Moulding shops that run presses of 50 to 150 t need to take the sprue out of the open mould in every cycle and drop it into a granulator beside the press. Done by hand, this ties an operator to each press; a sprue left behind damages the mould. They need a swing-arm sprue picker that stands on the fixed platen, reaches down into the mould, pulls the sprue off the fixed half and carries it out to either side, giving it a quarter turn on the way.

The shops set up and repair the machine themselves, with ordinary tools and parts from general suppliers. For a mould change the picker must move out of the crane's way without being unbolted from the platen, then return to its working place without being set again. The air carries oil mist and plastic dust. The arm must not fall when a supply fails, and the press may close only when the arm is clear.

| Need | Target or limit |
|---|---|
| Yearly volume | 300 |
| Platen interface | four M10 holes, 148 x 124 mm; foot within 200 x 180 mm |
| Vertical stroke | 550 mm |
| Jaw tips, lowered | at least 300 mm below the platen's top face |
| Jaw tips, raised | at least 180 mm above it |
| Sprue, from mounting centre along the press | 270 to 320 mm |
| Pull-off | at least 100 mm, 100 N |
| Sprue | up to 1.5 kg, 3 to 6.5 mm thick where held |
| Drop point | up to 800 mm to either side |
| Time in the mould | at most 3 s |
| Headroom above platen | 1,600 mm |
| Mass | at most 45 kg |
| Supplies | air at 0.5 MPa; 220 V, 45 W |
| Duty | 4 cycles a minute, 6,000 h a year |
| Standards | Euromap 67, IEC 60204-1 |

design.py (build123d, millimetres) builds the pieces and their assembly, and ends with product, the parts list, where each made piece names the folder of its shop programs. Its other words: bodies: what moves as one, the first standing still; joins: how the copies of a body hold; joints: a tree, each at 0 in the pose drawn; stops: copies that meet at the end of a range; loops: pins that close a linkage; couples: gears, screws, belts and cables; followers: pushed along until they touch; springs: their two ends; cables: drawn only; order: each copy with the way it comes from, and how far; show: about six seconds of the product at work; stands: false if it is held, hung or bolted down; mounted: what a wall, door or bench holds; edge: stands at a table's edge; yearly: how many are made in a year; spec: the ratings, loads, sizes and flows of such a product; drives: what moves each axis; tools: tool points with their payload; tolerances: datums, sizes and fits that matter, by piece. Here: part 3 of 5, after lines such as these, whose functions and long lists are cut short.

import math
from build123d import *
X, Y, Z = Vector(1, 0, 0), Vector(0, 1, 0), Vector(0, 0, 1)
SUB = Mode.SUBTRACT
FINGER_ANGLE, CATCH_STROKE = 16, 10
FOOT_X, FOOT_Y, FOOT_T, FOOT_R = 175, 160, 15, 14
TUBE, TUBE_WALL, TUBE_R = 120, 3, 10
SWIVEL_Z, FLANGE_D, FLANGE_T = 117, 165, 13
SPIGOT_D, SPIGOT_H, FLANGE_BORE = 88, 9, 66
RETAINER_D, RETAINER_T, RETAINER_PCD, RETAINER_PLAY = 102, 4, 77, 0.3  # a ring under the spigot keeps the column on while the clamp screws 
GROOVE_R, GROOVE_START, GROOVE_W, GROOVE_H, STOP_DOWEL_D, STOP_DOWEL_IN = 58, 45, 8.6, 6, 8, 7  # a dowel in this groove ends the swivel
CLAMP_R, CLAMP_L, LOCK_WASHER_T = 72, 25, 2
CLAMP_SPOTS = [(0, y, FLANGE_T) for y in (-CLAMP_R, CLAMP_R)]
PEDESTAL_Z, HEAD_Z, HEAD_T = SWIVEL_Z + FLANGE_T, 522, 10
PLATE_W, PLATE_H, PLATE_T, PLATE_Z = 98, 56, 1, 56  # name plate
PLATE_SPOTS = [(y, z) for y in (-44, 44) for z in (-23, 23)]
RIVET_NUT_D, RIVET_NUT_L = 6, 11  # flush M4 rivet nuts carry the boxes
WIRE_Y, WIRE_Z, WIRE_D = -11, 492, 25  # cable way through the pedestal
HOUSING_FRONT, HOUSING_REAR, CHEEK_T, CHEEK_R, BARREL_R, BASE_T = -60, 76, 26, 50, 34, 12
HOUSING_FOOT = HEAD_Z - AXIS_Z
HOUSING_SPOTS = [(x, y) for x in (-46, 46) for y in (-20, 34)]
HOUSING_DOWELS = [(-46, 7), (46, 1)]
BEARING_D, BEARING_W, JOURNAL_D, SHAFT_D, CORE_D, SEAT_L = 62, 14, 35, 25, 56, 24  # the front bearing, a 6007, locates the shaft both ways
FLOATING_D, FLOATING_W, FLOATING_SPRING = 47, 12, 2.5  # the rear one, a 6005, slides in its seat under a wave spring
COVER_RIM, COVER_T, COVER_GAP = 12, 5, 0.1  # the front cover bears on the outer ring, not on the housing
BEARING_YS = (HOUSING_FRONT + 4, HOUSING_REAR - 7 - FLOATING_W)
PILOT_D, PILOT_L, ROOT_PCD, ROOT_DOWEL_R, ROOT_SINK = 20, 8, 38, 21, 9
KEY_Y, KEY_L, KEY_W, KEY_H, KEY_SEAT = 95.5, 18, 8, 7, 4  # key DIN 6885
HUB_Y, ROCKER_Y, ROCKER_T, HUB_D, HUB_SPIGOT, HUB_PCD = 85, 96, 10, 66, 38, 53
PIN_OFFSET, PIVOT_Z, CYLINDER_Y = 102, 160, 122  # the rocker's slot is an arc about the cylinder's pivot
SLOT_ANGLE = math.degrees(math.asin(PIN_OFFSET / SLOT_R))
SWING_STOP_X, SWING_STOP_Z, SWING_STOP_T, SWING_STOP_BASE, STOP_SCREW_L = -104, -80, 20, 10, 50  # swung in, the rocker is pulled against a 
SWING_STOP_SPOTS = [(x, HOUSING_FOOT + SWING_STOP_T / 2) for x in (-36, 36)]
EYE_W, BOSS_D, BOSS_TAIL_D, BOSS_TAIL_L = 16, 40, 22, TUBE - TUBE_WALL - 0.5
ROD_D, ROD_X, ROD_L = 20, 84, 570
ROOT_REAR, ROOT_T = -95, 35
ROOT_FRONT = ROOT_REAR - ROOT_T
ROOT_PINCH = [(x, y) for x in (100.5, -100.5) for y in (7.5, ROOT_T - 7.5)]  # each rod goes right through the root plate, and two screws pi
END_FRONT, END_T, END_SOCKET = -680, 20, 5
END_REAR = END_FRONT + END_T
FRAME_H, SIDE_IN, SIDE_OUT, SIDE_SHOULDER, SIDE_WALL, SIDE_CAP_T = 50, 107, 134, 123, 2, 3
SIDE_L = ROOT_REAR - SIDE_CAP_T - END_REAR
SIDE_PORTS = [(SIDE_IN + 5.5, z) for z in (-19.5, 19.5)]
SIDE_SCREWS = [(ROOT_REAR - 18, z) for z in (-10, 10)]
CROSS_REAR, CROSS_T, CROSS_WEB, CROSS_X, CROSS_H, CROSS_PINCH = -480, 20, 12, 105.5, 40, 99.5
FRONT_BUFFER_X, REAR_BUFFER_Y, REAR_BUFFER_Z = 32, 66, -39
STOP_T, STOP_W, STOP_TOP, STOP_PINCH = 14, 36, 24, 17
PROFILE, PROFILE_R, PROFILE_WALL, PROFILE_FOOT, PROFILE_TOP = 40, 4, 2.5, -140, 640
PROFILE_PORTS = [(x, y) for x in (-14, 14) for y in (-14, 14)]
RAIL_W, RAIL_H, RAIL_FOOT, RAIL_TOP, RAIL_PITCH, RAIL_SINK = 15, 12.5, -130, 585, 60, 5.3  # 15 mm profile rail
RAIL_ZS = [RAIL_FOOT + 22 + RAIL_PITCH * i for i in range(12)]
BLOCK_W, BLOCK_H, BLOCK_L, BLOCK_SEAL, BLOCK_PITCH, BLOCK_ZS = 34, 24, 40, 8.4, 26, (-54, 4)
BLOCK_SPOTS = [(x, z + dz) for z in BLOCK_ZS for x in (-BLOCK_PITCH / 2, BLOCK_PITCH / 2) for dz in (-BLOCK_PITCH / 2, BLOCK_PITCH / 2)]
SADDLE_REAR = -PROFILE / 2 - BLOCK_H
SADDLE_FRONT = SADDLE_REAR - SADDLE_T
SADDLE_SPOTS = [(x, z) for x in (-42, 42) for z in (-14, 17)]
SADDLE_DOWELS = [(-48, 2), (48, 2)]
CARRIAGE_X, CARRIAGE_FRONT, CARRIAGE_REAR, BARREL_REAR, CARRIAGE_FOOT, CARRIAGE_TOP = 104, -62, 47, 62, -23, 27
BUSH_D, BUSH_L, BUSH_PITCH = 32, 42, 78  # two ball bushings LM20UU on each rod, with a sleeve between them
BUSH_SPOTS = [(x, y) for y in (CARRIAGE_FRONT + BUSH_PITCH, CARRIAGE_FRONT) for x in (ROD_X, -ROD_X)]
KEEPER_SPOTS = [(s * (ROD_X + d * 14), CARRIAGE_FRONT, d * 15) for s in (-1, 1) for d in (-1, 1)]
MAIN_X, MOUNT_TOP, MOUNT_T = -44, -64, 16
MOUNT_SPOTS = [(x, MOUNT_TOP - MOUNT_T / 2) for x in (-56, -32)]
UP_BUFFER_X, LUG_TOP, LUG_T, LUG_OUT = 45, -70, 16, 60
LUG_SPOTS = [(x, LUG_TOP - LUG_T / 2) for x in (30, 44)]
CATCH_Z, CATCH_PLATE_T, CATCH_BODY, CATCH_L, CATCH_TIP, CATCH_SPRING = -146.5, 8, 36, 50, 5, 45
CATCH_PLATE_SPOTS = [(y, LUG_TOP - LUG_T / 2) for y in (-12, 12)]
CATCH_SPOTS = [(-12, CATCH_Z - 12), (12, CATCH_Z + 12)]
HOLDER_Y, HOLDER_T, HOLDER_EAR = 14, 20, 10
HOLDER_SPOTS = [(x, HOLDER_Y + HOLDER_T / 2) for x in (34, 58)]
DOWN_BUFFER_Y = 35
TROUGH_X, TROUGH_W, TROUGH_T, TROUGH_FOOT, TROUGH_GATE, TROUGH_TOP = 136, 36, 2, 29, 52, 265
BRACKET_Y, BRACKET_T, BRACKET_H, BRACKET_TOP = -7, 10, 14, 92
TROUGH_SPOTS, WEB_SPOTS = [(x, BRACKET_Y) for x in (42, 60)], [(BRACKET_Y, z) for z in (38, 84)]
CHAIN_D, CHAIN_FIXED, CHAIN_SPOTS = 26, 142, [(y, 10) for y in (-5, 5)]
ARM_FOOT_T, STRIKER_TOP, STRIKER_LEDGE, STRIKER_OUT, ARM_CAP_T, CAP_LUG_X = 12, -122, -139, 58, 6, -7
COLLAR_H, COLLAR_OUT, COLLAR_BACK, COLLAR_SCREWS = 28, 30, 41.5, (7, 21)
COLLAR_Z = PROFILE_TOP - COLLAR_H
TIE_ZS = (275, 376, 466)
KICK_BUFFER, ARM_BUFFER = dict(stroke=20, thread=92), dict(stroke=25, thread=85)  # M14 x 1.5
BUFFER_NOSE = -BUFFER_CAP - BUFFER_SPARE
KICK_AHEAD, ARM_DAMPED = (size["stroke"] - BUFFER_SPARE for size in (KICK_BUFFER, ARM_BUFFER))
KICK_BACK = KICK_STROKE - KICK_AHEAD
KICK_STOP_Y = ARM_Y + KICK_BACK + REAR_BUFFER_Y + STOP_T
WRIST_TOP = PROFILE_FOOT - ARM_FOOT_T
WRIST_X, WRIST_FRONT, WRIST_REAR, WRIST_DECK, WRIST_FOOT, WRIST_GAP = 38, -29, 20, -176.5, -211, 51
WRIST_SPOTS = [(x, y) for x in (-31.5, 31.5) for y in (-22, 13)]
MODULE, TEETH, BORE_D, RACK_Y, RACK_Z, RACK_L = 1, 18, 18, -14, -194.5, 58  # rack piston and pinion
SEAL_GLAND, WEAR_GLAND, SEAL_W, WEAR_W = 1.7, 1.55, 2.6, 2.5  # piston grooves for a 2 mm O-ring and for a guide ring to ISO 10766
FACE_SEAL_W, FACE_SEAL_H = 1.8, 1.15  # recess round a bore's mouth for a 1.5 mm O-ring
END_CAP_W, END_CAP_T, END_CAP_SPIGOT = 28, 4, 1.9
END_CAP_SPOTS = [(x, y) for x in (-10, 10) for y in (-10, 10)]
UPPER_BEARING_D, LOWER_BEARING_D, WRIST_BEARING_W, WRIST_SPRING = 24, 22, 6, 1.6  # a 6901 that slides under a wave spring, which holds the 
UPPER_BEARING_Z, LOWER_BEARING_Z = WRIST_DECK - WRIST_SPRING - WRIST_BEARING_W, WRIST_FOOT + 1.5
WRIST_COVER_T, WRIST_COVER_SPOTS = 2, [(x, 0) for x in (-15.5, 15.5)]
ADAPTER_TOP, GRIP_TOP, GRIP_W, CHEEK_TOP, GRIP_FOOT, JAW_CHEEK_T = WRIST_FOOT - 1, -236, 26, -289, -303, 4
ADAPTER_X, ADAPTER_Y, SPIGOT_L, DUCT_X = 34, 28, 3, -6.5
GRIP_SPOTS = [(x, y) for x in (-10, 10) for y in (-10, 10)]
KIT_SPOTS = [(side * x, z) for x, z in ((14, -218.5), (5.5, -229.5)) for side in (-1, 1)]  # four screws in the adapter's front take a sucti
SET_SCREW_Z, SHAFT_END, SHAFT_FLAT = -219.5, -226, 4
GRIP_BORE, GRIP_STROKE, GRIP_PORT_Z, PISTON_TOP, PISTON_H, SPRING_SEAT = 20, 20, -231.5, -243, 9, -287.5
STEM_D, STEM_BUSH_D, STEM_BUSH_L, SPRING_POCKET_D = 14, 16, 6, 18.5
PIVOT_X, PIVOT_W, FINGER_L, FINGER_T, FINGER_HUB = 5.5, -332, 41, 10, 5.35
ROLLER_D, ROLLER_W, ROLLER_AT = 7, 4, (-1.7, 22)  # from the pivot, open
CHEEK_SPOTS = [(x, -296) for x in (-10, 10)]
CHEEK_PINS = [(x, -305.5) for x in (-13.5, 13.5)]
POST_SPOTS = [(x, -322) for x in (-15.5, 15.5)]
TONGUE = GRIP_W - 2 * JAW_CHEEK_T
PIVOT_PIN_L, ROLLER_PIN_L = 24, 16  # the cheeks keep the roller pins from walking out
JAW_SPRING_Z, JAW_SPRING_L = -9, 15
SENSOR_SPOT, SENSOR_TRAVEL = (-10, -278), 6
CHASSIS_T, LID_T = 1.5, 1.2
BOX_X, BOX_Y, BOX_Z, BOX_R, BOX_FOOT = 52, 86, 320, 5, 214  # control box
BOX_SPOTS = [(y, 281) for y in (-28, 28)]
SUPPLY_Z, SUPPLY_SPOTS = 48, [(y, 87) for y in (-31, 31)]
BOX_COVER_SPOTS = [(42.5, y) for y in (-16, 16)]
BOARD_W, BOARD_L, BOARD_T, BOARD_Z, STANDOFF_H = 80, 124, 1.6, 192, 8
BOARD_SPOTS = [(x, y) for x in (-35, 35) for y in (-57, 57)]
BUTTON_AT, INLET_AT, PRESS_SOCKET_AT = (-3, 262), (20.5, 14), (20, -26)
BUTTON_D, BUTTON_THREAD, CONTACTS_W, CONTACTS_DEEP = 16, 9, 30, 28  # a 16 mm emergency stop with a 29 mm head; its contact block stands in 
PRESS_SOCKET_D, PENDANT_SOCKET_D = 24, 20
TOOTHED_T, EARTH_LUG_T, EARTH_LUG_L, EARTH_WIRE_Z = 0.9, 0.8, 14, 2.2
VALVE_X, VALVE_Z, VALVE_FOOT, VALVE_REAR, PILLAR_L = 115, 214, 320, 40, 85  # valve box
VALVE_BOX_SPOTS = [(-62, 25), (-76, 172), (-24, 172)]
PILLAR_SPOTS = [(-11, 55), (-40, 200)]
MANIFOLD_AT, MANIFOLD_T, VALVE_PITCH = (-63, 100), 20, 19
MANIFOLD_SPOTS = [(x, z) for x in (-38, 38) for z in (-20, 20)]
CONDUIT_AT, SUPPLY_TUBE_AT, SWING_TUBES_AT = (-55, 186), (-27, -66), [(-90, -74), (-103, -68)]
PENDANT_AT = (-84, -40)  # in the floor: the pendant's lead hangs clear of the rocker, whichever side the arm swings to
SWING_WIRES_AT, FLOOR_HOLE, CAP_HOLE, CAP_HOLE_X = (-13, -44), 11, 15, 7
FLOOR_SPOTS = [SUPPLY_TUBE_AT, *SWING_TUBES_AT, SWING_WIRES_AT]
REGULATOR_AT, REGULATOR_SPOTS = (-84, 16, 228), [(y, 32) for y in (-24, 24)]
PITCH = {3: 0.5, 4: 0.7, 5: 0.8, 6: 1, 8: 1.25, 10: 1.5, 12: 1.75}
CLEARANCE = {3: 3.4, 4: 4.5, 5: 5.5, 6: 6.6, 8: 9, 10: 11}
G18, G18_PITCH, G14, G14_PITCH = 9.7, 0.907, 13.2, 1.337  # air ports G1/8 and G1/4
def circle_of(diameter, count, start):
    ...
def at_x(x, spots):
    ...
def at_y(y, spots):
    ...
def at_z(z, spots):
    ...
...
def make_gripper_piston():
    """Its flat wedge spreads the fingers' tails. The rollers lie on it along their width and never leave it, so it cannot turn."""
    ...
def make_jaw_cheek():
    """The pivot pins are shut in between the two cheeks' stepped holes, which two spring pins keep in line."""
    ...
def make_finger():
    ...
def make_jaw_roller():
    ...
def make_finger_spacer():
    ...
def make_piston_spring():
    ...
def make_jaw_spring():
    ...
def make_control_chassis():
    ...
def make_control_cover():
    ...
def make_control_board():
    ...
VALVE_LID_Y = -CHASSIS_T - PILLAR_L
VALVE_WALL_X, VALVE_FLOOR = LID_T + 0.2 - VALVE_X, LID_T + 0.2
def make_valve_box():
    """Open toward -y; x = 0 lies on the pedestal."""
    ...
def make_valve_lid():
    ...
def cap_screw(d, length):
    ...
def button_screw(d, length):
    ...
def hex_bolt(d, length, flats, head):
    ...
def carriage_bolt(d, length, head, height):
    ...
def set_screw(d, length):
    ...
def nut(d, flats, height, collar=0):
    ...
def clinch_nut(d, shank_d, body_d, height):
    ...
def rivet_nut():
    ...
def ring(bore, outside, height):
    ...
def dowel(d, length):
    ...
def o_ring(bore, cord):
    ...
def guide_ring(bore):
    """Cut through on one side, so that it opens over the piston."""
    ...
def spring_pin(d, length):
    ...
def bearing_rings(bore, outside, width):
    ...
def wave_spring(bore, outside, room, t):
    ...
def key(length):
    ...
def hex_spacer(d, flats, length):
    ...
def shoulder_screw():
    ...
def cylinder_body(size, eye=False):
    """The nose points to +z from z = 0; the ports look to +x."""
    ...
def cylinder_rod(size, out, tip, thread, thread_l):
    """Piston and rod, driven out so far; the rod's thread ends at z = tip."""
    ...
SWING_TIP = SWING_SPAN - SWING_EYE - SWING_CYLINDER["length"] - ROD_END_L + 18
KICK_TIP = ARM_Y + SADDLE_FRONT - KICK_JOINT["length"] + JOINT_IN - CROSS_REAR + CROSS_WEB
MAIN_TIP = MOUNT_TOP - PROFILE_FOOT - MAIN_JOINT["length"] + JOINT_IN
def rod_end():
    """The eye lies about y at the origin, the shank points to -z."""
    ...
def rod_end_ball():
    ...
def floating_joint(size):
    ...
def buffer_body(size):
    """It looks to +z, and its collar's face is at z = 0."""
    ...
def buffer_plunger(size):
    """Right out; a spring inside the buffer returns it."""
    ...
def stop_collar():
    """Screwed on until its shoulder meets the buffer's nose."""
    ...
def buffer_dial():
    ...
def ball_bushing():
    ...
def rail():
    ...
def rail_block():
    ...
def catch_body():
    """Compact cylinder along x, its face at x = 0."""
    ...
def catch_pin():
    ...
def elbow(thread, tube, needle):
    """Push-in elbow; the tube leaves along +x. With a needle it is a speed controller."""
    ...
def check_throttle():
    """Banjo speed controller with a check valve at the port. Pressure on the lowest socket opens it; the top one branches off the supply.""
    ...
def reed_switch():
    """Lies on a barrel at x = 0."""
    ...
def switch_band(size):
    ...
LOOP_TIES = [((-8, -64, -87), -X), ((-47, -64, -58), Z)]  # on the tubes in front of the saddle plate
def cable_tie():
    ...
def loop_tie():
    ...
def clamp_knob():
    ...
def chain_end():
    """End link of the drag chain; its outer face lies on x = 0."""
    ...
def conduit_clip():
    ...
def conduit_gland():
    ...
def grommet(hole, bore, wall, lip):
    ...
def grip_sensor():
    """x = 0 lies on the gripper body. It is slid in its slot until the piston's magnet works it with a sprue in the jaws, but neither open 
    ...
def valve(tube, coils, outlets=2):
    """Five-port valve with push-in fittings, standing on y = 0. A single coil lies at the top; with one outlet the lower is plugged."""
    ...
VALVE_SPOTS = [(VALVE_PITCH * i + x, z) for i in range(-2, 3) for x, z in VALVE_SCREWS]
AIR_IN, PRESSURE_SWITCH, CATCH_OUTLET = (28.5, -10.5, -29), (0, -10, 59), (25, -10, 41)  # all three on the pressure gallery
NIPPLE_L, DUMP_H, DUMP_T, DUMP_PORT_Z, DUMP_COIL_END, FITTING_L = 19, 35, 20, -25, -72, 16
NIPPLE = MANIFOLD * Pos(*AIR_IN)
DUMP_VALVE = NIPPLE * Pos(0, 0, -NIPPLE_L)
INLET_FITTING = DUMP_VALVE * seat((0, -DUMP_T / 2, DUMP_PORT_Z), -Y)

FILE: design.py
def manifold():
    with BuildPart() as part:
        block(-47, 47, -MANIFOLD_T, 0, -29, 29)
        stud(AIR_IN, Z, G14, 10, SUB)
        stud(PRESSURE_SWITCH, -Z, 17, PRESSURE_SWITCH[2] - 29)
        stud(CATCH_OUTLET, -Z, 10, CATCH_OUTLET[2] - 29)
        stud(CATCH_OUTLET, -Z, 4.1, 6, SUB)
        for x in (-28.5, 0):
            stud((x, -10, -29), -Z, 12, 16)  # silencers
        drill(at_y(0, MANIFOLD_SPOTS), Y, 4, 9)
        drill(at_y(-MANIFOLD_T, VALVE_SPOTS), -Y, 3, 10)
    return part.part


def nipple():
    with BuildPart() as part:
        hexagon(14, -NIPPLE_L, 0)
        stud((0, 0, 8), -Z, G14, NIPPLE_L + 16)
        stud((0, 0, 8), -Z, 8, NIPPLE_L + 16, SUB)
    return part.part


def dump_valve():
    """Hangs by its outlet. With its coil off, it shuts the supply and empties the manifold."""
    with BuildPart() as part:
        block(-38, 14, -DUMP_T / 2, DUMP_T / 2, -DUMP_H, 0)
        block(DUMP_COIL_END, -38, 1 - DUMP_T / 2, DUMP_T / 2 - 1, 5 - DUMP_H, -5)
        stud((-20, 0, -DUMP_H), -Z, 12, 11)  # silencer
        stud((0, 0, 0), -Z, G14, 10, SUB)
        stud((0, -DUMP_T / 2, DUMP_PORT_Z), Y, G14, 10, SUB)
    return part.part


def inlet_fitting():
    with BuildPart() as part:
        revolved(stepped((G14, -8, 0), (13, 0, FITTING_L)))
        hexagon(14, 0, 6)
        stud((0, 0, FITTING_L), -Z, 8.1, 6, SUB)
    return part.part


REGULATOR_OUT = (-6, -44, 22)


def filter_regulator():
    wall = -TUBE / 2 - REGULATOR_AT[0]
    with BuildPart() as part:
        revolved([(0, -90), (4, -90), (4, -82), (12, -80), (19, -72), (19, -36), (21, -36), (21, -20), (16, -20), (16, 26), (12, 26), (12, 52), (10, 55), (0, 55)])
        block(-20, 20, -20, 20, -20, 20)
        block(20, wall, -20, 20, 0, 20)
        block(wall - 2, wall, -31, 31, 12, 39)
        stud((-20, 0, 0), -X, 14, 8)
        stud((-26, 0, 0), -X, 41, 26)  # gauge
        stud((-52, 0, 0), X, 36, 2, SUB)
        stud((0, 20, 0), Y, 17, 8)
        stud((0, 28, 0), -Y, G14, 11, SUB)  # inlet G1/4
        stud((REGULATOR_OUT[0], -20, 0), -Y, 15, 32)
        stud(REGULATOR_OUT, -Z, 14, REGULATOR_OUT[2])
        stud(REGULATOR_OUT, -Z, 8.1, 6, SUB)
        drill(at_x(wall - 2, REGULATOR_SPOTS), -X, CLEARANCE[4], 2)
    return part.part


def power_supply():
    with BuildPart() as part:
        block(0, 28, -25.5, 25.5, 0, 78)
        block(0, 14, -21, 21, -12, 0)  # terminals
        block(0, 1.5, -36, 36, 32, 46)
        drill(at_x(1.5, moved_by(SUPPLY_SPOTS, 0, -SUPPLY_Z)), X, CLEARANCE[4], 1.5)
    return part.part


def mains_inlet():
    with BuildPart() as part:
        block(-15.25, 15.25, -24.5, 24.5, -2.5, 0)
        block(-13.7, 13.7, -23.45, 23.45, 0, 22)
        block(-12, 12, -21, -4, -2.5, 13, SUB)
        block(-9, 9, 10, 21, -5.5, -2.5)  # rocker
        for x in (-14.2, 13.7):
            block(x, x + 0.5, -5, 5, CHASSIS_T, CHASSIS_T + 3)  # catches
    return part.part


def round_socket(d):
    with BuildPart() as part:
        revolved(stepped((d - 4, -16, -10), (d, -10, 0), (d + 3, 0, 2), (d - 1, 2, 7)))
        stud((0, 0, 7), -Z, d - 4.5, 9, SUB)
    return part.part


def button_tail(play=0):
    """The contact block snaps over its bead."""
    return [(13 + play, -BUTTON_THREAD - 6 - play, -BUTTON_THREAD - 4), (12 + play, -BUTTON_THREAD - 4, -BUTTON_THREAD)]


def stop_button():
    return turned_piece([*stepped(*button_tail(), (BUTTON_D, -BUTTON_THREAD, 0), (26, 0, 4), (22, 4, 6), (29, 6, 11))[:-1], (12, 14), (0, 15)])


def contact_block():
    with BuildPart() as part:
        with BuildSketch(Plane.XY.offset(-CONTACTS_DEEP)):
            RectangleRounded(CONTACTS_W, CONTACTS_W, 8)
        extrude(amount=CONTACTS_DEEP - BUTTON_THREAD)
        revolved(stepped(*button_tail(0.1)), SUB)
        with Locations((0, 0, -CONTACTS_DEEP)), GridLocations(6, 14, 4, 2):
            Box(0.5, 2.8, 3, align=(Align.CENTER, Align.CENTER, Align.MAX))  # terminals
    return part.part


def ring_terminal():
    """The wire enters its barrel from +x."""
    with BuildPart() as lug:
        extrude(two_round_ends((0, 0), 4, (EARTH_LUG_L - 5, 0), 1.5), EARTH_LUG_T, dir=Z)
        stud((EARTH_LUG_L, 0, EARTH_WIRE_Z), -X, 4, 6)
        stud((EARTH_LUG_L, 0, EARTH_WIRE_Z), -X, 2.6, 5, SUB)
        stud((0, 0, 0), Z, 4.3, EARTH_LUG_T, SUB)
    return lug.part


if __name__ == "__main__":
    cap = {size: cap_screw(*size) for size in [(3, 10), (3, 25), (3, 35), (4, 6), (4, 12), (4, 16), (4, 50), (5, 10), (5, 12), (5, 16), (5, 25), (5, 30), (6, 16), (6, 20), (6, 30), (6, 45), (8, 25), (8, 40)]}
    button = {size: button_screw(*size) for size in [(3, 6), (3, 10), (4, 8), (4, 10), (4, 12), (5, 12)]}
    swing_bearing, rear_bearing = bearing_rings(JOURNAL_D, BEARING_D, BEARING_W), bearing_rings(SHAFT_D, FLOATING_D, FLOATING_W)
    upper_bearing, lower_bearing = bearing_rings(12, UPPER_BEARING_D, WRIST_BEARING_W), bearing_rings(10, LOWER_BEARING_D, WRIST_BEARING_W)
    dowel_5, dowel_4, roller_pin, finger_pin = dowel(5, 16), dowel(4, 16), dowel(3, ROLLER_PIN_L), dowel(4, PIVOT_PIN_L)
    wall_nut, clinch_3, keeper_washer, seal = rivet_nut(), clinch_nut(3, 4.2, 6.3, 1.5), ring(4.3, 12, 1), o_ring(14, 2)
    cap_seal, rack_ring, cheek_pin, small_tie = o_ring(BORE_D, 1.5), guide_ring(BORE_D), spring_pin(3, GRIP_W), loop_tie()
    lock_washer, thin_nut_10, buffer_nut, nose_nut = ring(8.7, 13.5, LOCK_WASHER_T), nut(10, 16, 5), nut(14, 21, 7), nut(22, 30, 8)
    throttle, check, small_throttle, small_elbow = elbow(G18, 6, True), check_throttle(), elbow(5, 4, True), elbow(5, 4, False)
    kick_buffer, arm_buffer, kick_plunger, arm_plunger = buffer_body(KICK_BUFFER), buffer_body(ARM_BUFFER), buffer_plunger(KICK_BUFFER), buffer_plunger(ARM_BUFFER)
    dial, collar, bushing, sleeve = buffer_dial(), stop_collar(), ball_bushing(), make_bushing_sleeve()
    guide_block, tie, end_link, reed, swing_band = rail_block(), cable_tie(), chain_end(), reed_switch(), switch_band(SWING_CYLINDER)
    bush, small_bush = grommet(WIRE_D, 19, TUBE_WALL + CHASSIS_T, 1.5), grommet(FLOOR_HOLE, 8.4, CHASSIS_T, 1)
    valve_6, standoff, pillar, post = valve(6, COILS[2]), ring(3, 4.2, STANDOFF_H), hex_spacer(4, 7, PILLAR_L), hex_spacer(3, 5.5, TONGUE)
    guide_rod, side_profile, side_cap, end_cap = make_guide_rod(), make_side_profile(), make_side_cap(), make_wrist_end_cap()
    cheek, finger, roller, finger_spacer = make_jaw_cheek(), make_finger(), make_jaw_roller(), make_finger_spacer()
    pin, rods = (PIN_OFFSET, -PIN_OFFSET), [(x, 0) for x in (ROD_X, -ROD_X)]
    on_shaft = lambda y: FRAME * seat((0, y, 0), Y, Z)
    on_pin = lambda y, out=Y: FRAME * seat((pin[0], y, pin[1]), out)
    rack = RACK * seat((0, 0, 0), X)
    cheek_seats = [ARM * seat((x, side * GRIP_W / 2, z), Y * side) for side in (-1, 1) for x, z in CHEEK_SPOTS + POST_SPOTS]
    press_seat, pendant_seat = BOX * seat((*PRESS_SOCKET_AT, LID_T), -Z), VALVE_BOX * seat((*PENDANT_AT, VALVE_FLOOR), -Z)
    earth_stud, earth_washer, earth_nut = turned_piece([(0, 0), (2, 0), (2, 11.5), (1.5, 12), (0, 12)]), ring(4.3, 9, 0.8), nut(4, 7, 3.2, 1.8)
    toothed_washer, earth_lug = ring(4.3, 8, TOOTHED_T), ring_terminal()  # the washer is drawn without its teeth
    gland_seat, button_seat = VALVE_BOX * seat((VALVE_WALL_X, *CONDUIT_AT), -X), BOX * seat((BOX_X, *BUTTON_AT), X)
    assembly = Compound(children=[
        Pos(0, 0, 0) * make_foot_plate(),  # Foot plate-1

        Pos(0, 0, FOOT_T) * make_stub(),  # Stub-1
        Pos(0, 0, SWIVEL_Z - FLANGE_T) * make_lower_flange(),  # Lower flange-1
        seat((TUBE / 2, 0, PLATE_Z), X) * make_name_plate(),  # Name plate-1
        *[at * button[3, 6] for at in seats(at_x(TUBE / 2 + PLATE_T, moved_by(PLATE_SPOTS, 0, PLATE_Z)), X)],  # Name plate screw
        Pos(0, 0, SWIVEL_Z) * make_upper_flange(),  # Upper flange-1
        *[Pos(x, y, PEDESTAL_Z) * lock_washer for x, y, _ in CLAMP_SPOTS],  # Swivel lock washer
        *[Pos(x, y, PEDESTAL_Z + LOCK_WASHER_T) * cap[8, CLAMP_L] for x, y, _ in CLAMP_SPOTS],  # Swivel clamp screw
        Pos(*STOP_DOWEL_AT, SWIVEL_Z + STOP_DOWEL_IN - 12) * dowel(STOP_DOWEL_D, 12),  # Swivel stop dowel-1
        Pos(0, 0, SWIVEL_Z - SPIGOT_H - RETAINER_T) * make_retaining_ring(),  # Retaining ring-1
        *[at * cap[5, 12] for at in seats(at_z(SWIVEL_Z - SPIGOT_H - RETAINER_T, circle_of(RETAINER_PCD, 4, 0)), -Z)],  # Retaining ring screw
        Pos(*INDEX_AT, PEDESTAL_Z) * make_index_pin(),  # Index pin-1
        Pos(0, 0, PEDESTAL_Z) * make_pedestal(),  # Pedestal-1
        *[at * wall_nut for side, spots in RIVET_NUTS.items() for at in seats(at_x(side * TUBE / 2, spots), X * side)],  # Rivet nut
        Pos(0, 0, HEAD_Z - HEAD_T) * make_head_plate(),  # Head plate-1
        seat((0, TUBE / 2, PIVOT_Z), Y) * make_pivot_boss(),  # Pivot boss-1
        seat((0, CYLINDER_Y + EYE_W / 2 + 0.5, PIVOT_Z), Y) * shoulder_screw(),  # Pivot shoulder screw-1
        *[Pos(x, y, HEAD_Z - 7.5) * dowel_5 for x, y in HOUSING_DOWELS],  # Housing dowel
        HEAD * make_swing_housing(),  # Swing housing-1
        *[Pos(x, y, HEAD_Z + BASE_T) * cap[8, 25] for x, y in HOUSING_SPOTS],  # Housing screw
        on_shaft(BEARING_YS[0]) * swing_bearing[0],  # Swing bearing inner ring-1
        on_shaft(BEARING_YS[0]) * swing_bearing[1],  # Swing bearing outer ring-1
        on_shaft(BEARING_YS[1]) * rear_bearing[0],  # Rear bearing inner ring-1
        on_shaft(BEARING_YS[1]) * rear_bearing[1],  # Rear bearing outer ring-1
        on_shaft(BEARING_YS[1] + FLOATING_W) * wave_spring(39, FLOATING_D - 0.6, FLOATING_SPRING, 0.5),  # Swing wave spring-1
        COVERS[0] * make_bearing_cover(),  # Bearing cover-1
        COVERS[1] * make_rear_cover(),  # Rear cover-1
        *[at * Pos(x, y, COVER_T) * button[5, 12] for at, spots in zip(COVERS, COVER_SPOTS.values()) for x, y in spots],  # Bearing cover screw
        on_shaft(0) * make_swing_shaft(),  # Swing shaft-1
        on_shaft(BEARING_YS[0] + BEARING_W) * make_bearing_spacer(),  # Bearing spacer-1
        on_shaft(BEARING_YS[1] + FLOATING_W) * make_hub_spacer(),  # Hub spacer-1
        HEAD * make_swing_stop(),  # Swing stop-1
        *[HEAD * at * cap[8, 25] for at in seats(at_y(HOUSING_REAR + SWING_STOP_BASE, SWING_STOP_SPOTS), Y)],  # Swing stop fixing screw
        HEAD * Pos(*STOP_SCREW_AT, SWING_STOP_Z + STOP_SCREW_L) * hex_bolt(10, STOP_SCREW_L, 16, 6.4),  # Swing stop screw-1
        HEAD * Pos(*STOP_SCREW_AT, HOUSING_FOOT + SWING_STOP_T) * thin_nut_10,  # Swing stop nut-1
        FRAME * seat((0, KEY_Y, SEAT_R - KEY_SEAT), Z, Y) * key(KEY_L),  # Rear key-1
        on_shaft(HUB_Y) * make_rocker_hub(),  # Rocker hub-1
        FRAME * Pos(0, ROCKER_Y, 0) * make_rocker(),  # Rocker-1
        *[FRAME * at * cap[6, 20] for at in seats(at_y(ROCKER_Y + ROCKER_T, circle_of(HUB_PCD, 6, 0)), Y)],  # Rocker screw
        on_shaft(ROCKER_Y + ROCKER_T) * ring(21, 37, 3),  # Shaft washer-1
        on_shaft(ROCKER_Y + ROCKER_T + 3) * nut(20, 30, 10),  # Shaft nut, thread lock-1
        on_pin(ROCKER_Y, -Y) * Rot(0, 0, -SLOT_ANGLE) * carriage_bolt(12, 55, 30, 6.5),  # Swing pin-1
        on_pin(ROCKER_Y + ROCKER_T) * make_pin_spacer(),  # Pin spacer-1
        FRAME * Pos(pin[0], CYLINDER_Y, pin[1]) * rod_end_ball(),  # Rod end ball-1
        on_pin(CYLINDER_Y + EYE_W / 2) * nut(12, 18, 10.8, 3.6),  # Swing pin nut-1
        SWING_BARREL * cylinder_body(SWING_CYLINDER, eye=True),  # Swing cylinder-1
        SWING_BARREL * cylinder_rod(SWING_CYLINDER, SWING_CYLINDER["stroke"], SWING_TIP, 12, 28),  # Swing cylinder rod-1
        CYLINDER * Pos(0, 0, SWING_SPAN - ROD_END_L - 6) * nut(12, 18, 6),  # Rod end nut-1
        CYLINDER * Pos(0, 0, SWING_SPAN) * rod_end(),  # Rod end-1
        *[at * check for at in SWING_PORTS],  # Swing speed controller
        *[at * Pos(SWING_CYLINDER["barrel"] / 2, 0, 0) * reed for at in SWING_SWITCHES],  # Swing reed switch
        *[at * swing_band for at in SWING_SWITCHES],  # Swing switch band
        FRAME * Pos(0, ROOT_FRONT, 0) * make_root_plate(),  # Root plate-1
        FRAME * seat((0, ROOT_REAR - 8, ROOT_DOWEL_R), Y) * dowel_5,  # Root dowel-1
        *[FRAME * at * cap[8, 40] for at in seats(at_y(ROOT_FRONT + ROOT_SINK, ROOT_SPOTS), -Y)],  # Root screw
        *[FRAME * at * guide_rod for at in seats(at_y(ROOT_REAR, rods), -Y)],  # Guide rod
        *[FRAME * Pos(x, ROOT_FRONT + y, FRAME_H / 2) * cap[6, 45] for x, y in ROOT_PINCH],  # Root pinch screw
        *[FRAME * at * cap[8, 25] for at in seats(at_y(END_FRONT + 8.5, rods), -Y)],  # Rod screw
        FRAME * Pos(0, END_FRONT, 0) * make_end_plate(),  # End plate-1
        *[side * at * dowel_4 for side in SIDES for at in seats(at_y(END_REAR - 8, SIDE_PORTS), Y)],  # Side dowel
        *[side * Pos(0, END_REAR, 0) * side_profile for side in SIDES],  # Side profile
        *[side * at * cap[5, 10] for side in SIDES for at in seats(at_x(SIDE_IN + 3, SIDE_SCREWS), X)],  # Side screw
        *[side * Pos(0, END_REAR + SIDE_L, 0) * side_cap for side in SIDES],  # Side cap
        *[side * at * button[4, 10] for side in SIDES for at in seats(at_y(ROOT_REAR, SIDE_PORTS), Y)],  # Side cap screw
        FRAME * Pos(ROD_X, KICK_STOP_Y, 0) * make_kick_stop(),  # Kick stop-1
        FRAME * seat((ROD_X - STOP_W / 2, KICK_STOP_Y - STOP_T / 2, STOP_PINCH), -X) * cap[5, 30],  # Stop pinch screw-1
        FRAME * Pos(0, CROSS_REAR, 0) * make_cross_member(),  # Cross member-1
        *[FRAME * Pos(x, CROSS_REAR - CROSS_T / 2, CROSS_H / 2) * cap[5, 30] for x in (CROSS_PINCH, -CROSS_PINCH)],  # Cross pinch screw
        KICK_BARREL * cylinder_body(KICK_CYLINDER),  # Kick cylinder-1
        KICK_BARREL * cylinder_rod(KICK_CYLINDER, KICK_CYLINDER["stroke"] - KICK_BACK - 2, KICK_TIP, 8, 20),  # Kick cylinder rod-1
        KICK_BARREL * Pos(0, 0, CROSS_WEB) * nose_nut,  # Kick nose nut-1
        *[at * throttle for at in KICK_PORTS],  # Kick speed controller
        ARM * seat((0, SADDLE_FRONT, 0), -Y) * floating_joint(KICK_JOINT),  # Floating joint-1
        ARM * seat((0, SADDLE_FRONT - KICK_JOINT["length"], 0), -Y) * nut(8, 13, 4),  # Kick rod nut-1
        *[at * kick_buffer for at in KICK_BUFFERS],  # Kick buffer
        *[at * Pos(0, 0, BUFFER_NOSE - KICK_BUFFER["thread"]) * dial for at in KICK_BUFFERS],  # Kick buffer dial
        *[at * kick_plunger for at in KICK_BUFFERS],  # Kick buffer plunger
        *[at * arm_buffer for at in ARM_BUFFERS],  # Arm buffer
        *[at * Pos(0, 0, -pressed) * arm_plunger for at, pressed in zip(ARM_BUFFERS, (ARM_DAMPED, 0))],  # Arm buffer plunger
        *[at * collar for at in KICK_BUFFERS + ARM_BUFFERS],  # Stop collar
        FRAME * seat((FRONT_BUFFER_X, CROSS_REAR - CROSS_WEB, 0), -Y, Z) * buffer_nut,  # Buffer nut-1
        ARM * seat((ROD_X, HOLDER_Y, REAR_BUFFER_Z), -Y) * buffer_nut,  # Buffer nut-2
        ARM * seat((UP_BUFFER_X, 0, LUG_TOP), Z, Y) * buffer_nut,  # Buffer nut-3
        ARM * Pos(0, DOWN_BUFFER_Y, CARRIAGE_TOP) * buffer_nut,  # Buffer nut-4
        ARM * make_carriage(),  # Carriage-1
        *[ARM * seat((x, y, 0), Y) * bushing for x, y in BUSH_SPOTS],  # Ball bushing
        *[ARM * seat((x, CARRIAGE_FRONT + BUSH_L + 0.1, 0), Y) * sleeve for x, _ in rods],  # Bushing sleeve
        *[ARM * at * keeper_washer for at in seats(KEEPER_SPOTS, -Y)],  # Keeper washer
        *[ARM * at * Pos(0, 0, 1) * button[4, 8] for at in seats(KEEPER_SPOTS, -Y)],  # Keeper screw
        *[ARM * at * dowel_5 for at in seats(at_y(SADDLE_REAR - 8, SADDLE_DOWELS), Y)],  # Saddle dowel
        ARM * Pos(0, SADDLE_FRONT, 0) * make_saddle_plate(),  # Saddle plate-1
        *[ARM * at * cap[6, 16] for at in seats(at_y(SADDLE_FRONT + 6.5, SADDLE_SPOTS + MOUNT_SPOTS + LUG_SPOTS), -Y)],  # Saddle screw
        *[ARM * at * cap[4, 12] for at in seats(at_y(SADDLE_FRONT + 4.5, BLOCK_SPOTS), -Y)],  # Block screw
        *[ARM * Pos(0, -PROFILE / 2, z) * guide_block for z in BLOCK_ZS],  # Rail block
        ARM * Pos(0, 0, MOUNT_TOP) * make_cylinder_mount(),  # Cylinder mount-1
        MAIN_BARREL * cylinder_body(MAIN_CYLINDER),  # Main cylinder-1
        MAIN_BARREL * cylinder_rod(MAIN_CYLINDER, 2, MAIN_TIP, 10, 22),  # Main cylinder rod-1
        MAIN_BARREL * Pos(0, 0, MOUNT_T) * nose_nut,  # Main nose nut-1
        ARM * Pos(MAIN_X, 0, PROFILE_FOOT) * floating_joint(MAIN_JOINT),  # Main floating joint-1
        ARM * Pos(MAIN_X, 0, PROFILE_FOOT + MAIN_JOINT["length"]) * thin_nut_10,  # Main rod nut-1
        *[at * check for at in MAIN_PORTS],  # Arm speed controller
        ARM_SWITCH * Pos(MAIN_CYLINDER["barrel"] / 2, 0, 0) * reed,  # Arm reed switch-1
        ARM_SWITCH * switch_band(MAIN_CYLINDER),  # Arm switch band-1
        *[ARM * Pos(MAIN_X, 0, z) * tie for z in TIE_ZS],  # Cable tie
        *[ARM * seat(*at) * small_tie for at in LOOP_TIES],  # Tube tie
        ARM * Pos(0, 0, LUG_TOP) * make_buffer_lug(),  # Buffer lug-1
        ARM * Pos(LUG_OUT, 0, 0) * make_catch_plate(),  # Catch plate-1
        *[ARM * at * cap[5, 16] for at in seats(at_x(LUG_OUT + CATCH_PLATE_T, CATCH_PLATE_SPOTS), X)],  # Catch plate screw
        CATCH * catch_body(),  # Catch cylinder-1
        CATCH * catch_pin(),  # Catch pin-1
        *[ARM * at * cap[4, 50] for at in seats(at_x(LUG_OUT + CATCH_PLATE_T + CATCH_L - 7, CATCH_SPOTS), X)],  # Catch screw
        CATCH_PORT * small_elbow,  # Catch elbow-1
        ARM * Pos(0, HOLDER_Y, 0) * make_buffer_holder(),  # Buffer holder-1
        *[ARM * at * cap[6, 20] for at in seats(at_z(CARRIAGE_FOOT - HOLDER_EAR, HOLDER_SPOTS), -Z)],  # Holder screw
        ARM * make_chain_trough(),  # Chain trough-1
        ARM * Pos(0, BRACKET_Y, 0) * make_trough_bracket(),  # Trough bracket-1
        *[ARM * at * cap[5, 25] for at in seats(at_z(CARRIAGE_TOP + BRACKET_H, TROUGH_SPOTS), Z)],  # Bracket screw
        *[ARM * at * button[5, 12] for at in seats(at_x(TROUGH_X, WEB_SPOTS), X)],  # Trough screw
        *[at * end_link for at in CHAIN_ENDS],  # Drag chain end link
        *[CHAIN_ENDS[0] * at * cap[4, 6] for at in seats(at_x(-TROUGH_T, CHAIN_SPOTS), -X)],  # Trough link screw
        *[CHAIN_ENDS[1] * at * button[4, 10] for at in seats(at_x(-5, CHAIN_SPOTS), -X)],  # Cap link screw
        CLIP * conduit_clip(),  # Conduit clip-1
        CLIP * seat((0, 3, 22), Y) * button[4, 8],  # Conduit clip screw-1
        CLIP * seat((0, -TROUGH_T, 22), -Y) * clinch_nut(4, 5.4, 7.9, 2),  # Conduit clip nut-1
        ARM * make_arm_profile(),  # Arm profile-1
        ARM * Pos(0, -PROFILE / 2, 0) * rail(),  # Rail-1
        *[ARM * seat((0, RAIL_SINK - RAIL_H - PROFILE / 2, z), -Y) * cap[4, 12] for z in RAIL_ZS],  # Rail screw
        ARM * Pos(0, 0, COLLAR_Z) * make_depth_stop(),  # Depth stop-1
        ARM * seat((0, PROFILE / 2 - PROFILE_WALL, COLLAR_Z), -Y) * make_slot_nut(),  # Slot nut-1
        *[ARM * seat((0, COLLAR_BACK, COLLAR_Z + z), Y) * cap[6, 30] for z in COLLAR_SCREWS],  # Depth stop screw
        ARM * seat((PROFILE / 2 + 13, 0, COLLAR_Z + COLLAR_H / 2), X) * clamp_knob(),  # Clamp knob-1
        ARM * Pos(0, 0, PROFILE_TOP) * make_arm_cap(),  # Arm cap-1
        ARM * Pos(CAP_HOLE_X, 0, PROFILE_TOP) * grommet(CAP_HOLE, 13, ARM_CAP_T, 0.8),  # Cap grommet-1
        *[ARM * Pos(x, y, PROFILE_TOP + ARM_CAP_T) * cap[5, 16] for x, y in PROFILE_PORTS],  # Arm cap screw
        ARM * Pos(0, 0, PROFILE_FOOT) * make_arm_foot(),  # Arm foot-1
        *[ARM * at * cap[5, 16] for at in seats(at_z(WRIST_TOP + 5.5, PROFILE_PORTS), -Z)],  # Arm foot screw
        ARM * make_wrist_housing(),  # Wrist housing-1
        *[ARM * Pos(x, y, PROFILE_FOOT - 4.5) * cap[4, 16] for x, y in WRIST_SPOTS],  # Wrist screw
        rack * make_rack_piston(),  # Rack piston-1
        *[rack * Pos(0, 0, z) * seal for z in (-RACK_SEAL, RACK_SEAL)],  # Rack seal
        *[rack * Pos(0, 0, z) * rack_ring for z in (-RACK_WEAR, RACK_WEAR)],  # Rack guide ring
        *[at * end_cap for at in END_CAPS],  # Wrist end cap
        *[at * Pos(0, 0, -FACE_SEAL_H / 2) * cap_seal for at in END_CAPS],  # End cap seal
        *[at * Pos(x, y, END_CAP_T) * cap[3, 10] for at in END_CAPS for x, y in END_CAP_SPOTS],  # End cap screw
        *[at * small_throttle for at in WRIST_PORTS],  # Wrist speed controller
        ARM * Rot(0, 0, PINION_PHASE) * make_pinion_shaft(),  # Pinion shaft-1
        ARM * Pos(0, 0, UPPER_BEARING_Z) * upper_bearing[0],  # Upper wrist bearing inner ring-1
        ARM * Pos(0, 0, UPPER_BEARING_Z) * upper_bearing[1],  # Upper wrist bearing outer ring-1
        ARM * Pos(0, 0, LOWER_BEARING_Z) * lower_bearing[0],  # Lower wrist bearing inner ring-1
        ARM * Pos(0, 0, LOWER_BEARING_Z) * lower_bearing[1],  # Lower wrist bearing outer ring-1
        ARM * Pos(0, 0, WRIST_DECK - WRIST_SPRING) * wave_spring(19, UPPER_BEARING_D - 0.4, WRIST_SPRING, 0.6),  # Wrist wave spring-1
        ARM * Pos(0, 0, WRIST_DECK) * make_wrist_cover(),  # Wrist cover-1
        *[ARM * Pos(x, y, WRIST_DECK + WRIST_COVER_T) * button[3, 6] for x, y in WRIST_COVER_SPOTS],  # Wrist cover screw
        ARM * Pos(0, 0, GRIP_TOP) * make_gripper_adapter(),  # Gripper adapter-1
        ARM * seat((0, -SHAFT_FLAT - 10, SET_SCREW_Z), -Y) * set_screw(5, 10),  # Adapter set screw-1
        *[ARM * Pos(x, y, ADAPTER_TOP - 3.5) * cap[3, 25] for x, y in GRIP_SPOTS],  # Adapter screw
        *[ARM * at * button[3, 6] for at in seats(at_y(-ADAPTER_Y / 2, KIT_SPOTS), -Y)],  # Adapter front screw
        ARM * Pos(0, 0, GRIP_TOP - FACE_SEAL_H / 2) * o_ring(GRIP_BORE, 1.5),  # Adapter seal-1
        ARM * make_gripper_body(),  # Gripper body-1
        ARM * Pos(0, 0, SPRING_SEAT - STEM_BUSH_L) * turned_piece(sleeve_profile(STEM_D + 0.04, STEM_BUSH_D + 0.04, STEM_BUSH_L)),  # Stem bush-1
        GRIP_PORT * small_throttle,  # Gripper elbow-1
        ARM * make_gripper_piston(),  # Gripper piston-1
        ARM * Pos(0, 0, PISTON_SEAL) * o_ring(16, 2),  # Piston seal-1
        ARM * Pos(0, 0, PISTON_WEAR) * guide_ring(GRIP_BORE),  # Piston guide ring-1
        ARM * Pos(0, 0, PISTON_TOP) * ring(2 * BOSS_R + 0.1, GRIP_BORE - 1, 3),  # Piston magnet-1
        ARM * Pos(0, 0, SPRING_SEAT) * make_piston_spring(),  # Piston spring-1
        *[ARM * Rot(0, 0, turn) * Pos(0, -GRIP_W / 2, 0) * cheek for turn in (0, 180)],  # Jaw cheek
        *[ARM * at * post for at in seats(at_y(-TONGUE / 2, POST_SPOTS), Y, Z)],  # Cheek post
        *[at * button[3, 10] for at in cheek_seats],  # Cheek screw
        *[ARM * at * cheek_pin for at in seats(at_y(-GRIP_W / 2, CHEEK_PINS), Y)],  # Cheek pin
        *[at * seat((0, -PIVOT_PIN_L / 2, 0), Y) * finger_pin for at in FINGERS],  # Pivot pin
        *[ARM * seat((x, side * (FINGER_T / 2 + 0.05), PIVOT_W), Y * side) * finger_spacer for side in (-1, 1) for x in (PIVOT_X, -PIVOT_X)],  # Pivot spacer
        *[at * finger for at in FINGERS],  # Finger
        *[at * seat((ROLLER_AT[0], -ROLLER_W / 2, ROLLER_AT[1]), Y) * roller for at in FINGERS],  # Roller
        *[at * seat((ROLLER_AT[0], -ROLLER_PIN_L / 2, ROLLER_AT[1]), Y) * roller_pin for at in FINGERS],  # Roller pin
        ARM * seat((-JAW_SPRING_L / 2, 0, PIVOT_W + JAW_SPRING_Z), X) * make_jaw_spring(),  # Opening spring-1
        ARM * Pos(-GRIP_W / 2, 0, 0) * grip_sensor(),  # Grip proximity switch-1
        ARM * seat((-GRIP_W / 2 - 2, *SENSOR_SPOT), -X) * button[3, 6],  # Switch screw-1
        BOX * make_control_chassis(),  # Control chassis-1
        *[BOX * at * button[4, 12] for at in seats(at_x(CHASSIS_T, BOX_SPOTS) + at_x(CHASSIS_T + 1.5, SUPPLY_SPOTS), X)],  # Chassis screw
        BOX * Pos(CHASSIS_T, 0, SUPPLY_Z) * power_supply(),  # Power supply-1
        *[BOARD * Pos(x, y, -STANDOFF_H) * standoff for x, y in BOARD_SPOTS],  # Standoff
        BOARD * make_control_board(),  # Control board-1
        *[BOARD * Pos(x, y, BOARD_T) * button[3, 6] for x, y in BOARD_SPOTS],  # Board screw
        *[at * Pos(0, 0, -sheet) * earth_stud for at, sheet in zip(EARTH_SEATS, [CHASSIS_T] * 3 + [LID_T])],  # Earth stud
        *[at * toothed_washer for at in EARTH_SEATS],  # Earth toothed washer

        *[at * Pos(0, 0, TOOTHED_T) * earth_lug for at in EARTH_SEATS],  # Earth terminal
        *[at * Pos(0, 0, TOOTHED_T + EARTH_LUG_T) * earth_washer for at in EARTH_SEATS],  # Earth washer
        *[at * Pos(0, 0, TOOTHED_T + EARTH_LUG_T + 0.8) * earth_nut for at in EARTH_SEATS],  # Earth nut
        *[BOX * at * clinch_3 for at in seats(at_z(LID_T + CHASSIS_T, BOX_COVER_SPOTS), Z) + seats(at_z(BOX_Z - LID_T - CHASSIS_T, BOX_COVER_SPOTS), -Z)],  # Cover nut
        BOX * Pos(*INLET_AT, LID_T) * mains_inlet(),  # Mains inlet-1
        press_seat * round_socket(PRESS_SOCKET_D),  # Press socket-1
        press_seat * Pos(0, 0, -CHASSIS_T - 4) * nut(PRESS_SOCKET_D, 27, 4),  # Press socket nut-1
        pendant_seat * round_socket(PENDANT_SOCKET_D),  # Socket-1
        pendant_seat * Pos(0, 0, -CHASSIS_T - 3) * nut(PENDANT_SOCKET_D, 23, 3),  # Socket nut-1
        BOX * make_control_cover(),  # Control cover-1
        *[BOX * at * button[3, 6] for at in seats(at_z(0, BOX_COVER_SPOTS), -Z) + seats(at_z(BOX_Z, BOX_COVER_SPOTS), Z)],  # Control cover screw
        button_seat * stop_button(),  # Stop button-1
        button_seat * Pos(0, 0, -LID_T - 5) * nut(BUTTON_D, 19, 5),  # Stop button nut-1
        button_seat * contact_block(),  # Stop contact block-1
        *[seat((s * (TUBE / 2 - TUBE_WALL), WIRE_Y, WIRE_Z), X * s) * bush for s in (1, -1)],  # Grommet
        VALVE_BOX * make_valve_box(),  # Valve box-1
        *[VALVE_BOX * Pos(x, y, VALVE_FLOOR) * small_bush for x, y in FLOOR_SPOTS],  # Tube grommet
        *[VALVE_BOX * at * button[4, 12] for at in seats(at_x(-CHASSIS_T, VALVE_BOX_SPOTS), -X)],  # Valve box screw
        MANIFOLD * manifold(),  # Manifold-1
        *[VALVE_BOX * at * button[4, 8] for at in seats(at_y(0, moved_by(MANIFOLD_SPOTS, *MANIFOLD_AT) + PILLAR_SPOTS), Y)],  # Back screw
        NIPPLE * nipple(),  # Nipple-1
        DUMP_VALVE * dump_valve(),  # Dump valve-1
        INLET_FITTING * inlet_fitting(),  # Inlet fitting-1
        VALVES[0] * valve(6, COILS[0]),  # Swing valve-1
        VALVES[1] * valve(4, COILS[1]),  # Wrist valve-1
        *[at * valve_6 for at in VALVES[2:4]],  # Valve
        VALVES[4] * valve(4, COILS[4], outlets=1),  # Grip valve-1
        *[MANIFOLD * at * cap[3, 35] for at in seats(at_y(-MANIFOLD_T - 27, VALVE_SPOTS), -Y)],  # Valve screw
        *[VALVE_BOX * at * pillar for at in seats(at_y(-CHASSIS_T, PILLAR_SPOTS), -Y, Z)],  # Lid pillar
        VALVE_BOX * Pos(0, VALVE_LID_Y, 0) * make_valve_lid(),  # Valve lid-1
        *[VALVE_BOX * at * button[4, 8] for at in seats(at_y(VALVE_LID_Y - LID_T, PILLAR_SPOTS), -Y)],  # Valve lid screw
        gland_seat * conduit_gland(),  # Conduit gland-1
        gland_seat * Pos(0, 0, -CHASSIS_T - 6) * nut(32, 38, 6),  # Gland nut-1
        REGULATOR * filter_regulator(),  # Filter regulator-1
        *[REGULATOR * at * button[4, 12] for at in seats(at_x(-TUBE / 2 - 2 - REGULATOR_AT[0], REGULATOR_SPOTS), -X)],  # Regulator screw
    ])


# ---- Parts list: name, copies, body, what it is ----
PALE, BLUE, SILVER, BLACK = "#d0d7d8 paint", "#2f7fc6 paint", "anodised aluminium", "black anodised"
ALU, STEEL, PROFILE_ALU, SHEET, TURNED = "aluminium 6061-T6", "mild steel S235", "aluminium 6063-T6", "steel DC01", "free-cutting steel 11SMnPb30"
STAINLESS = "stainless steel 420"


def made(material, finish, **more):
    return dict(material=material, finish=finish, **more)


def std(size, finish="zinc steel"):
    return dict(bought=size, finish=finish)


def unit(name, finish, material, grams, *threads, **more):
    return dict(bought=name, finish=finish, material=material, grams=grams, **({"threads": list(threads)} if threads else {}), **more)


def thread(male, d, pitch, start, way, length):
    return {"male": male, "d": d, "pitch": pitch, "from": list(start), "to": list(Vector(start) + way * length)}


def cylinder_threads(size, nose):
    taps = [thread(False, G18, G18_PITCH, (size["cap"] / 2 - 1, 0, z), -X, 7.5) for z in (-PORT_IN, PORT_IN - size["length"])]
    return taps + [thread(True, size["nose"][0], 1.5, (0, 0, 0), Z, size["nose"][1])] * nose


def nut_unit(name, d, pitch, height, grams, finish="zinc steel", material="steel"):
    return unit(name, finish, material, grams, thread(False, d, pitch, (0, 0, 0), Z, height))


def joint_unit(name, size, grams):
    return unit(name, "zinc steel", "steel", grams, thread(True, size["d"], 1.25, (0, 0, 0), -Z, size["stud"]), thread(False, size["d"], 1.25, (0, 0, size["length"]), -Z, JOINT_IN + 3))


def buffer_unit(name, size, grams):
    return unit(name, DARK, "steel", grams, thread(True, 14, 1.5, (0, 0, BUFFER_NOSE), -Z, size["thread"]))


def spacer_unit(d, length, grams):
    deep = min(10, length / 2)
    return unit(f"hexagon spacer M{d} x {length}", "nickel", "brass", grams, thread(False, d, PITCH[d], (0, 0, 0), Z, deep), thread(False, d, PITCH[d], (0, 0, length), -Z, deep))


DARK, PLASTIC = "blackened steel", "black plastic"
SWING_NAME, KICK_NAME = "air cylinder, bore 40, stroke 125, cushioned, rear eye, 0.5 MPa", "air cylinder, bore 20, stroke 125, 0.5 MPa"
MAIN_NAME, CATCH_NAME = "air cylinder, bore 25, stroke 555, cushioned, 0.5 MPa", f"compact air cylinder, bore 20, stroke {CATCH_STROKE}, extended by a {CATCH_SPRING} N spring"
GUIDE_NAME, EYE_NAME, BUFFER_NAME = "profile rail guide 15 mm (EGH15CA) with two blocks", "rod end bearing M12 x 1.25", "adjustable oil shock absorber M14 x 1.5, stroke 20"
ARM_BUFFER_NAME, FRONT_BEARING_NAME = "oil shock absorber M14 x 1.5, stroke 25", "deep groove ball bearing 6007-2RS, 35 x 62 x 14"
THROTTLE = unit("meter-out speed controller G1/8 for 6 mm tube", PLASTIC, "PBT", 18, thread(True, G18, G18_PITCH, (0, 0, 0), -Z, 6))
CHECK_THROTTLE = dict(THROTTLE, bought="meter-out speed controller G1/8 for 6 mm tube, with pilot-operated check valve, 4 mm pilot and branch, and 0.5 mm bleed screw", grams=36)
SMALL_THROTTLE = unit("meter-out speed controller M5 for 4 mm tube", PLASTIC, "PBT", 8, thread(True, 5, 0.8, (0, 0, 0), -Z, 3.5))
GRIP_THROTTLE = dict(SMALL_THROTTLE, bought="speed controller M5 for 4 mm tube, with a button that lets out shut-in air")
SMALL_ELBOW = unit("push-in elbow M5 for 4 mm tube", PLASTIC, "PBT", 5, thread(True, 5, 0.8, (0, 0, 0), -Z, 3.5))
REED = unit("reed switch 24 V 0.1 A for round cylinders", PLASTIC, "PA6", 12)
BAND = lambda bore: unit(f"stainless mounting band for a reed switch, bore {bore}", "stainless steel", "stainless steel", 3, flexible=True)
SOLENOID = lambda kind, grams, ports: unit(f"{kind}, 24 V 2.5 W, with {ports}", "#3c4046 plastic", "aluminium", grams)
SINGLE, DOUBLE, CENTRED = ("5/2 spring-return solenoid valve 4V110-06", 120), ("5/2 double solenoid valve 4V120-06", 175), ("5/3 closed-centre solenoid valve 4V130C-06", 185)
GUIDE_RING = lambda bore: unit(f"split piston guide ring ISO 10766 for bore {bore}, {WEAR_W} wide, filled PTFE", "#6b5a48 plastic", "PTFE", 0.5, flexible=True)
HARD_PIN = lambda d, length, grams: unit(f"hardened dowel pin ISO 8734 {d} x {length}", "steel", "bearing steel 100Cr6", grams)
NOSE_NUT, O_RING = nut_unit("cylinder nose nut M22 x 1.5", 22, 1.5, 8, 24), dict(bought="ORING 14x2", finish="black rubber", material="rubber NBR")

# All screws on the head, frame, carriage, arm and hand are set with medium thread lock, except those that clamp a setting.
# The root screws are tightened to 24 N m, and the root pinch screws to 10 N m.
# The arm's two speed controllers are set to 1.0 m/s, and their needles are sealed with lacquer.
PARTS = {
    "base": {
        "Foot plate": (1, made(STEEL, PALE)), "Stub": (1, made(STEEL, PALE)), "Lower flange": (1, made(STEEL, DARK)),
        "Name plate": (1, made("aluminium 5052-H32", BLACK)), "Name plate screw": (4, std("ISO7380 M3x6", DARK))},
    "column": {
        "Upper flange": (1, made(STEEL, DARK)), "Swivel lock washer": (2, unit("wedge lock washer pair M8, 13.5 x 2", "zinc steel", "steel", 1.5)), "Swivel stop dowel": (1, std("ISO2338 8x12", "steel")),
        "Retaining ring": (1, made(STEEL, DARK)), "Retaining ring screw": (4, std("ISO4762 M5x12")),
        "Rivet nut": (9, unit("flush rivet nut M4, grip 2 to 4", "zinc steel", "steel", 1.2, thread(False, 4, 0.7, (0, 0, -4), -Z, RIVET_NUT_L - 4))),
        "Pedestal": (1, made(STEEL, PALE)), "Head plate": (1, made(STEEL, PALE)), "Pivot boss": (1, made(STEEL, PALE)),
        "Pivot shoulder screw": (1, unit("shoulder screw 12 x 17, M10, thread lock", DARK, "steel", 42, thread(True, 10, 1.5, (0, 0, -EYE_W - 1), -Z, 16))),
        "Housing dowel": (2, std("ISO2338 5x16", "steel")), "Swing housing": (1, made("aluminium A356", PALE)), "Housing screw": (4, std("ISO4762 M8x25")),
        "Swing bearing outer ring": (1, unit(FRONT_BEARING_NAME, "steel", "steel", 105)), "Rear bearing outer ring": (1, std("BEARING 6005", "steel")),
        "Swing wave spring": (1, unit("bearing preload wave spring for a 47 bore, 0.5 thick, 4.5 free, 130 N at 2.5", "steel", "spring steel", 2, flexible=True)),
        "Bearing cover": (1, made(ALU, SILVER)), "Rear cover": (1, made(ALU, SILVER)), "Bearing cover screw": (8, std("ISO7380 M5x12")),
        "Swing stop": (1, made(STEEL, "zinc steel")), "Swing stop fixing screw": (2, std("ISO4762 M8x25")), "Swing stop screw": (1, std("ISO4017 M10x50", DARK)), "Swing stop nut": (1, std("ISO4035 M10")),
        "Control chassis": (1, made(SHEET, PALE)), "Chassis screw": (4, std("ISO7380 M4x12")), "Cover nut": (4, std("CLINCH M3")), "Control cover": (1, made(SHEET, "#e0e3e5 paint")), "Control cover screw": (4, std("ISO7380 M3x6", DARK)),
        "Power supply": (1, unit("switching power supply 100-240 V to 24 V 1.9 A 45 W, fused", "aluminium", "aluminium", 210)),
        "Standoff": (4, std("STANDOFF M3x8")), "Control board": (1, made("FR4", "green")), "Board screw": (4, std("ISO7380 M3x6")),
        "Earth stud": (4, std("STUD M4x12")), "Earth toothed washer": (4, unit("serrated lock washer DIN 6798 A 4.3", "zinc steel", "spring steel", 0.15)),
        "Earth terminal": (4, unit("crimp ring terminal M4 for 1.5 mm2", "tin", "copper", 0.7)), "Earth washer": (4, std("ISO7089 M4")), "Earth nut": (4, std("ISO10511 M4")),
        "Mains inlet": (1, unit("mains inlet IEC C14 with switch and fuse, 250 V 2 A, snap-in", PLASTIC, "PA6", 26)),
        "Press socket": (1, unit("round keyed panel socket M24, 24 poles, for the lead with the press's 50-pole Euromap 67 plug", "nickel", "zinc", 34, thread(True, PRESS_SOCKET_D, 1, (0, 0, 0), -Z, 10))),
        "Press socket nut": (1, nut_unit("panel nut M24 x 1", PRESS_SOCKET_D, 1, 4, 5, "nickel", "brass")),
        "Socket": (1, unit("round keyed panel socket GX20, 12 poles, for the pendant", "nickel", "zinc", 22, thread(True, PENDANT_SOCKET_D, 1, (0, 0, 0), -Z, 10))),
        "Socket nut": (1, nut_unit("panel nut M20 x 1", PENDANT_SOCKET_D, 1, 3, 3, "nickel", "brass")),
        "Stop button": (1, unit("emergency stop button 16 mm with a 29 mm head, latching", "#b8202c plastic", "PC", 12, thread(True, BUTTON_D, 1, (0, 0, 0), -Z, BUTTON_THREAD))),
        "Stop button nut": (1, nut_unit("panel nut M16 x 1", BUTTON_D, 1, 5, 1, PLASTIC, "PA6")),
        "Stop contact block": (1, unit("contact block for a 16 mm emergency stop, 4 NC, direct opening, 24 V 1 A", PLASTIC, "PA6", 11)),
        "Grommet": (2, unit("rubber grommet for a 25 mm hole", "black rubber", "rubber", 3)), "Tube grommet": (4, unit("rubber grommet for an 11 mm hole", "black rubber", "rubber", 0.3)),
        "Valve box": (1, made(SHEET, PALE)), "Valve box screw": (3, std("ISO7380 M4x12")), "Back screw": (6, std("ISO7380 M4x8")),
        "Manifold": (1, unit("valve manifold, 5 stations, with silencers, a pressure switch set to 0.4 MPa and a 4 mm outlet", "aluminium", "aluminium", 270, thread(False, G14, G14_PITCH, AIR_IN, Z, 10),
                             *[thread(False, 4, 0.7, p, -Y, 9) for p in at_y(0, MANIFOLD_SPOTS)], *[thread(False, 3, 0.5, p, Y, 10) for p in at_y(-MANIFOLD_T, VALVE_SPOTS)])),
        "Nipple": (1, unit("hexagon nipple G1/4", "nickel", "brass", 25, thread(True, G14, G14_PITCH, (0, 0, 0), Z, 8), thread(True, G14, G14_PITCH, (0, 0, -NIPPLE_L), -Z, 8))),
        "Dump valve": (1, unit("3/2 normally closed soft-start and dump valve G1/4, 24 V 2.5 W, with silencer", "#3c4046 plastic", "aluminium", 170,
                               thread(False, G14, G14_PITCH, (0, 0, 0), -Z, 10), thread(False, G14, G14_PITCH, (0, -DUMP_T / 2, DUMP_PORT_Z), Y, 10))),
        "Inlet fitting": (1, unit("straight push-in fitting G1/4 for 8 mm tube", "nickel", "brass", 15, thread(True, G14, G14_PITCH, (0, 0, 0), -Z, 8))),
        "Swing valve": (1, SOLENOID(*DOUBLE, "6 mm fittings")), "Wrist valve": (1, SOLENOID(*SINGLE, "4 mm fittings")), "Valve": (2, SOLENOID(*SINGLE, "6 mm fittings")),
        "Grip valve": (1, SOLENOID(*CENTRED, "one 4 mm fitting and one plug")), "Valve screw": (10, std("ISO4762 M3x35")),
        "Lid pillar": (2, spacer_unit(4, PILLAR_L, 28)), "Valve lid": (1, made(SHEET, "#dcdde0 paint")), "Valve lid screw": (2, std("ISO7380 M4x8", DARK)),
        "Conduit gland": (1, unit("gland M32 for 28 mm corrugated conduit", PLASTIC, "PA6", 22, thread(True, 32, 1.5, (0, 0, 0), -Z, 10))),
        "Gland nut": (1, nut_unit("lock nut M32 x 1.5", 32, 1.5, 6, 4, PLASTIC, "PA6")),
        "Filter regulator": (1, unit("air filter regulator G1/4 with gauge and bracket, 0.8 MPa", PLASTIC, "aluminium", 340)), "Regulator screw": (2, std("ISO7380 M4x12"))},
    "index pin": {"Index pin": (1, made("steel C45", DARK))},
    "front clamp": {"Swivel clamp screw": (2, std("ISO4762 M8x25"), ["front clamp", "rear clamp"])},
    "rear clamp": {},
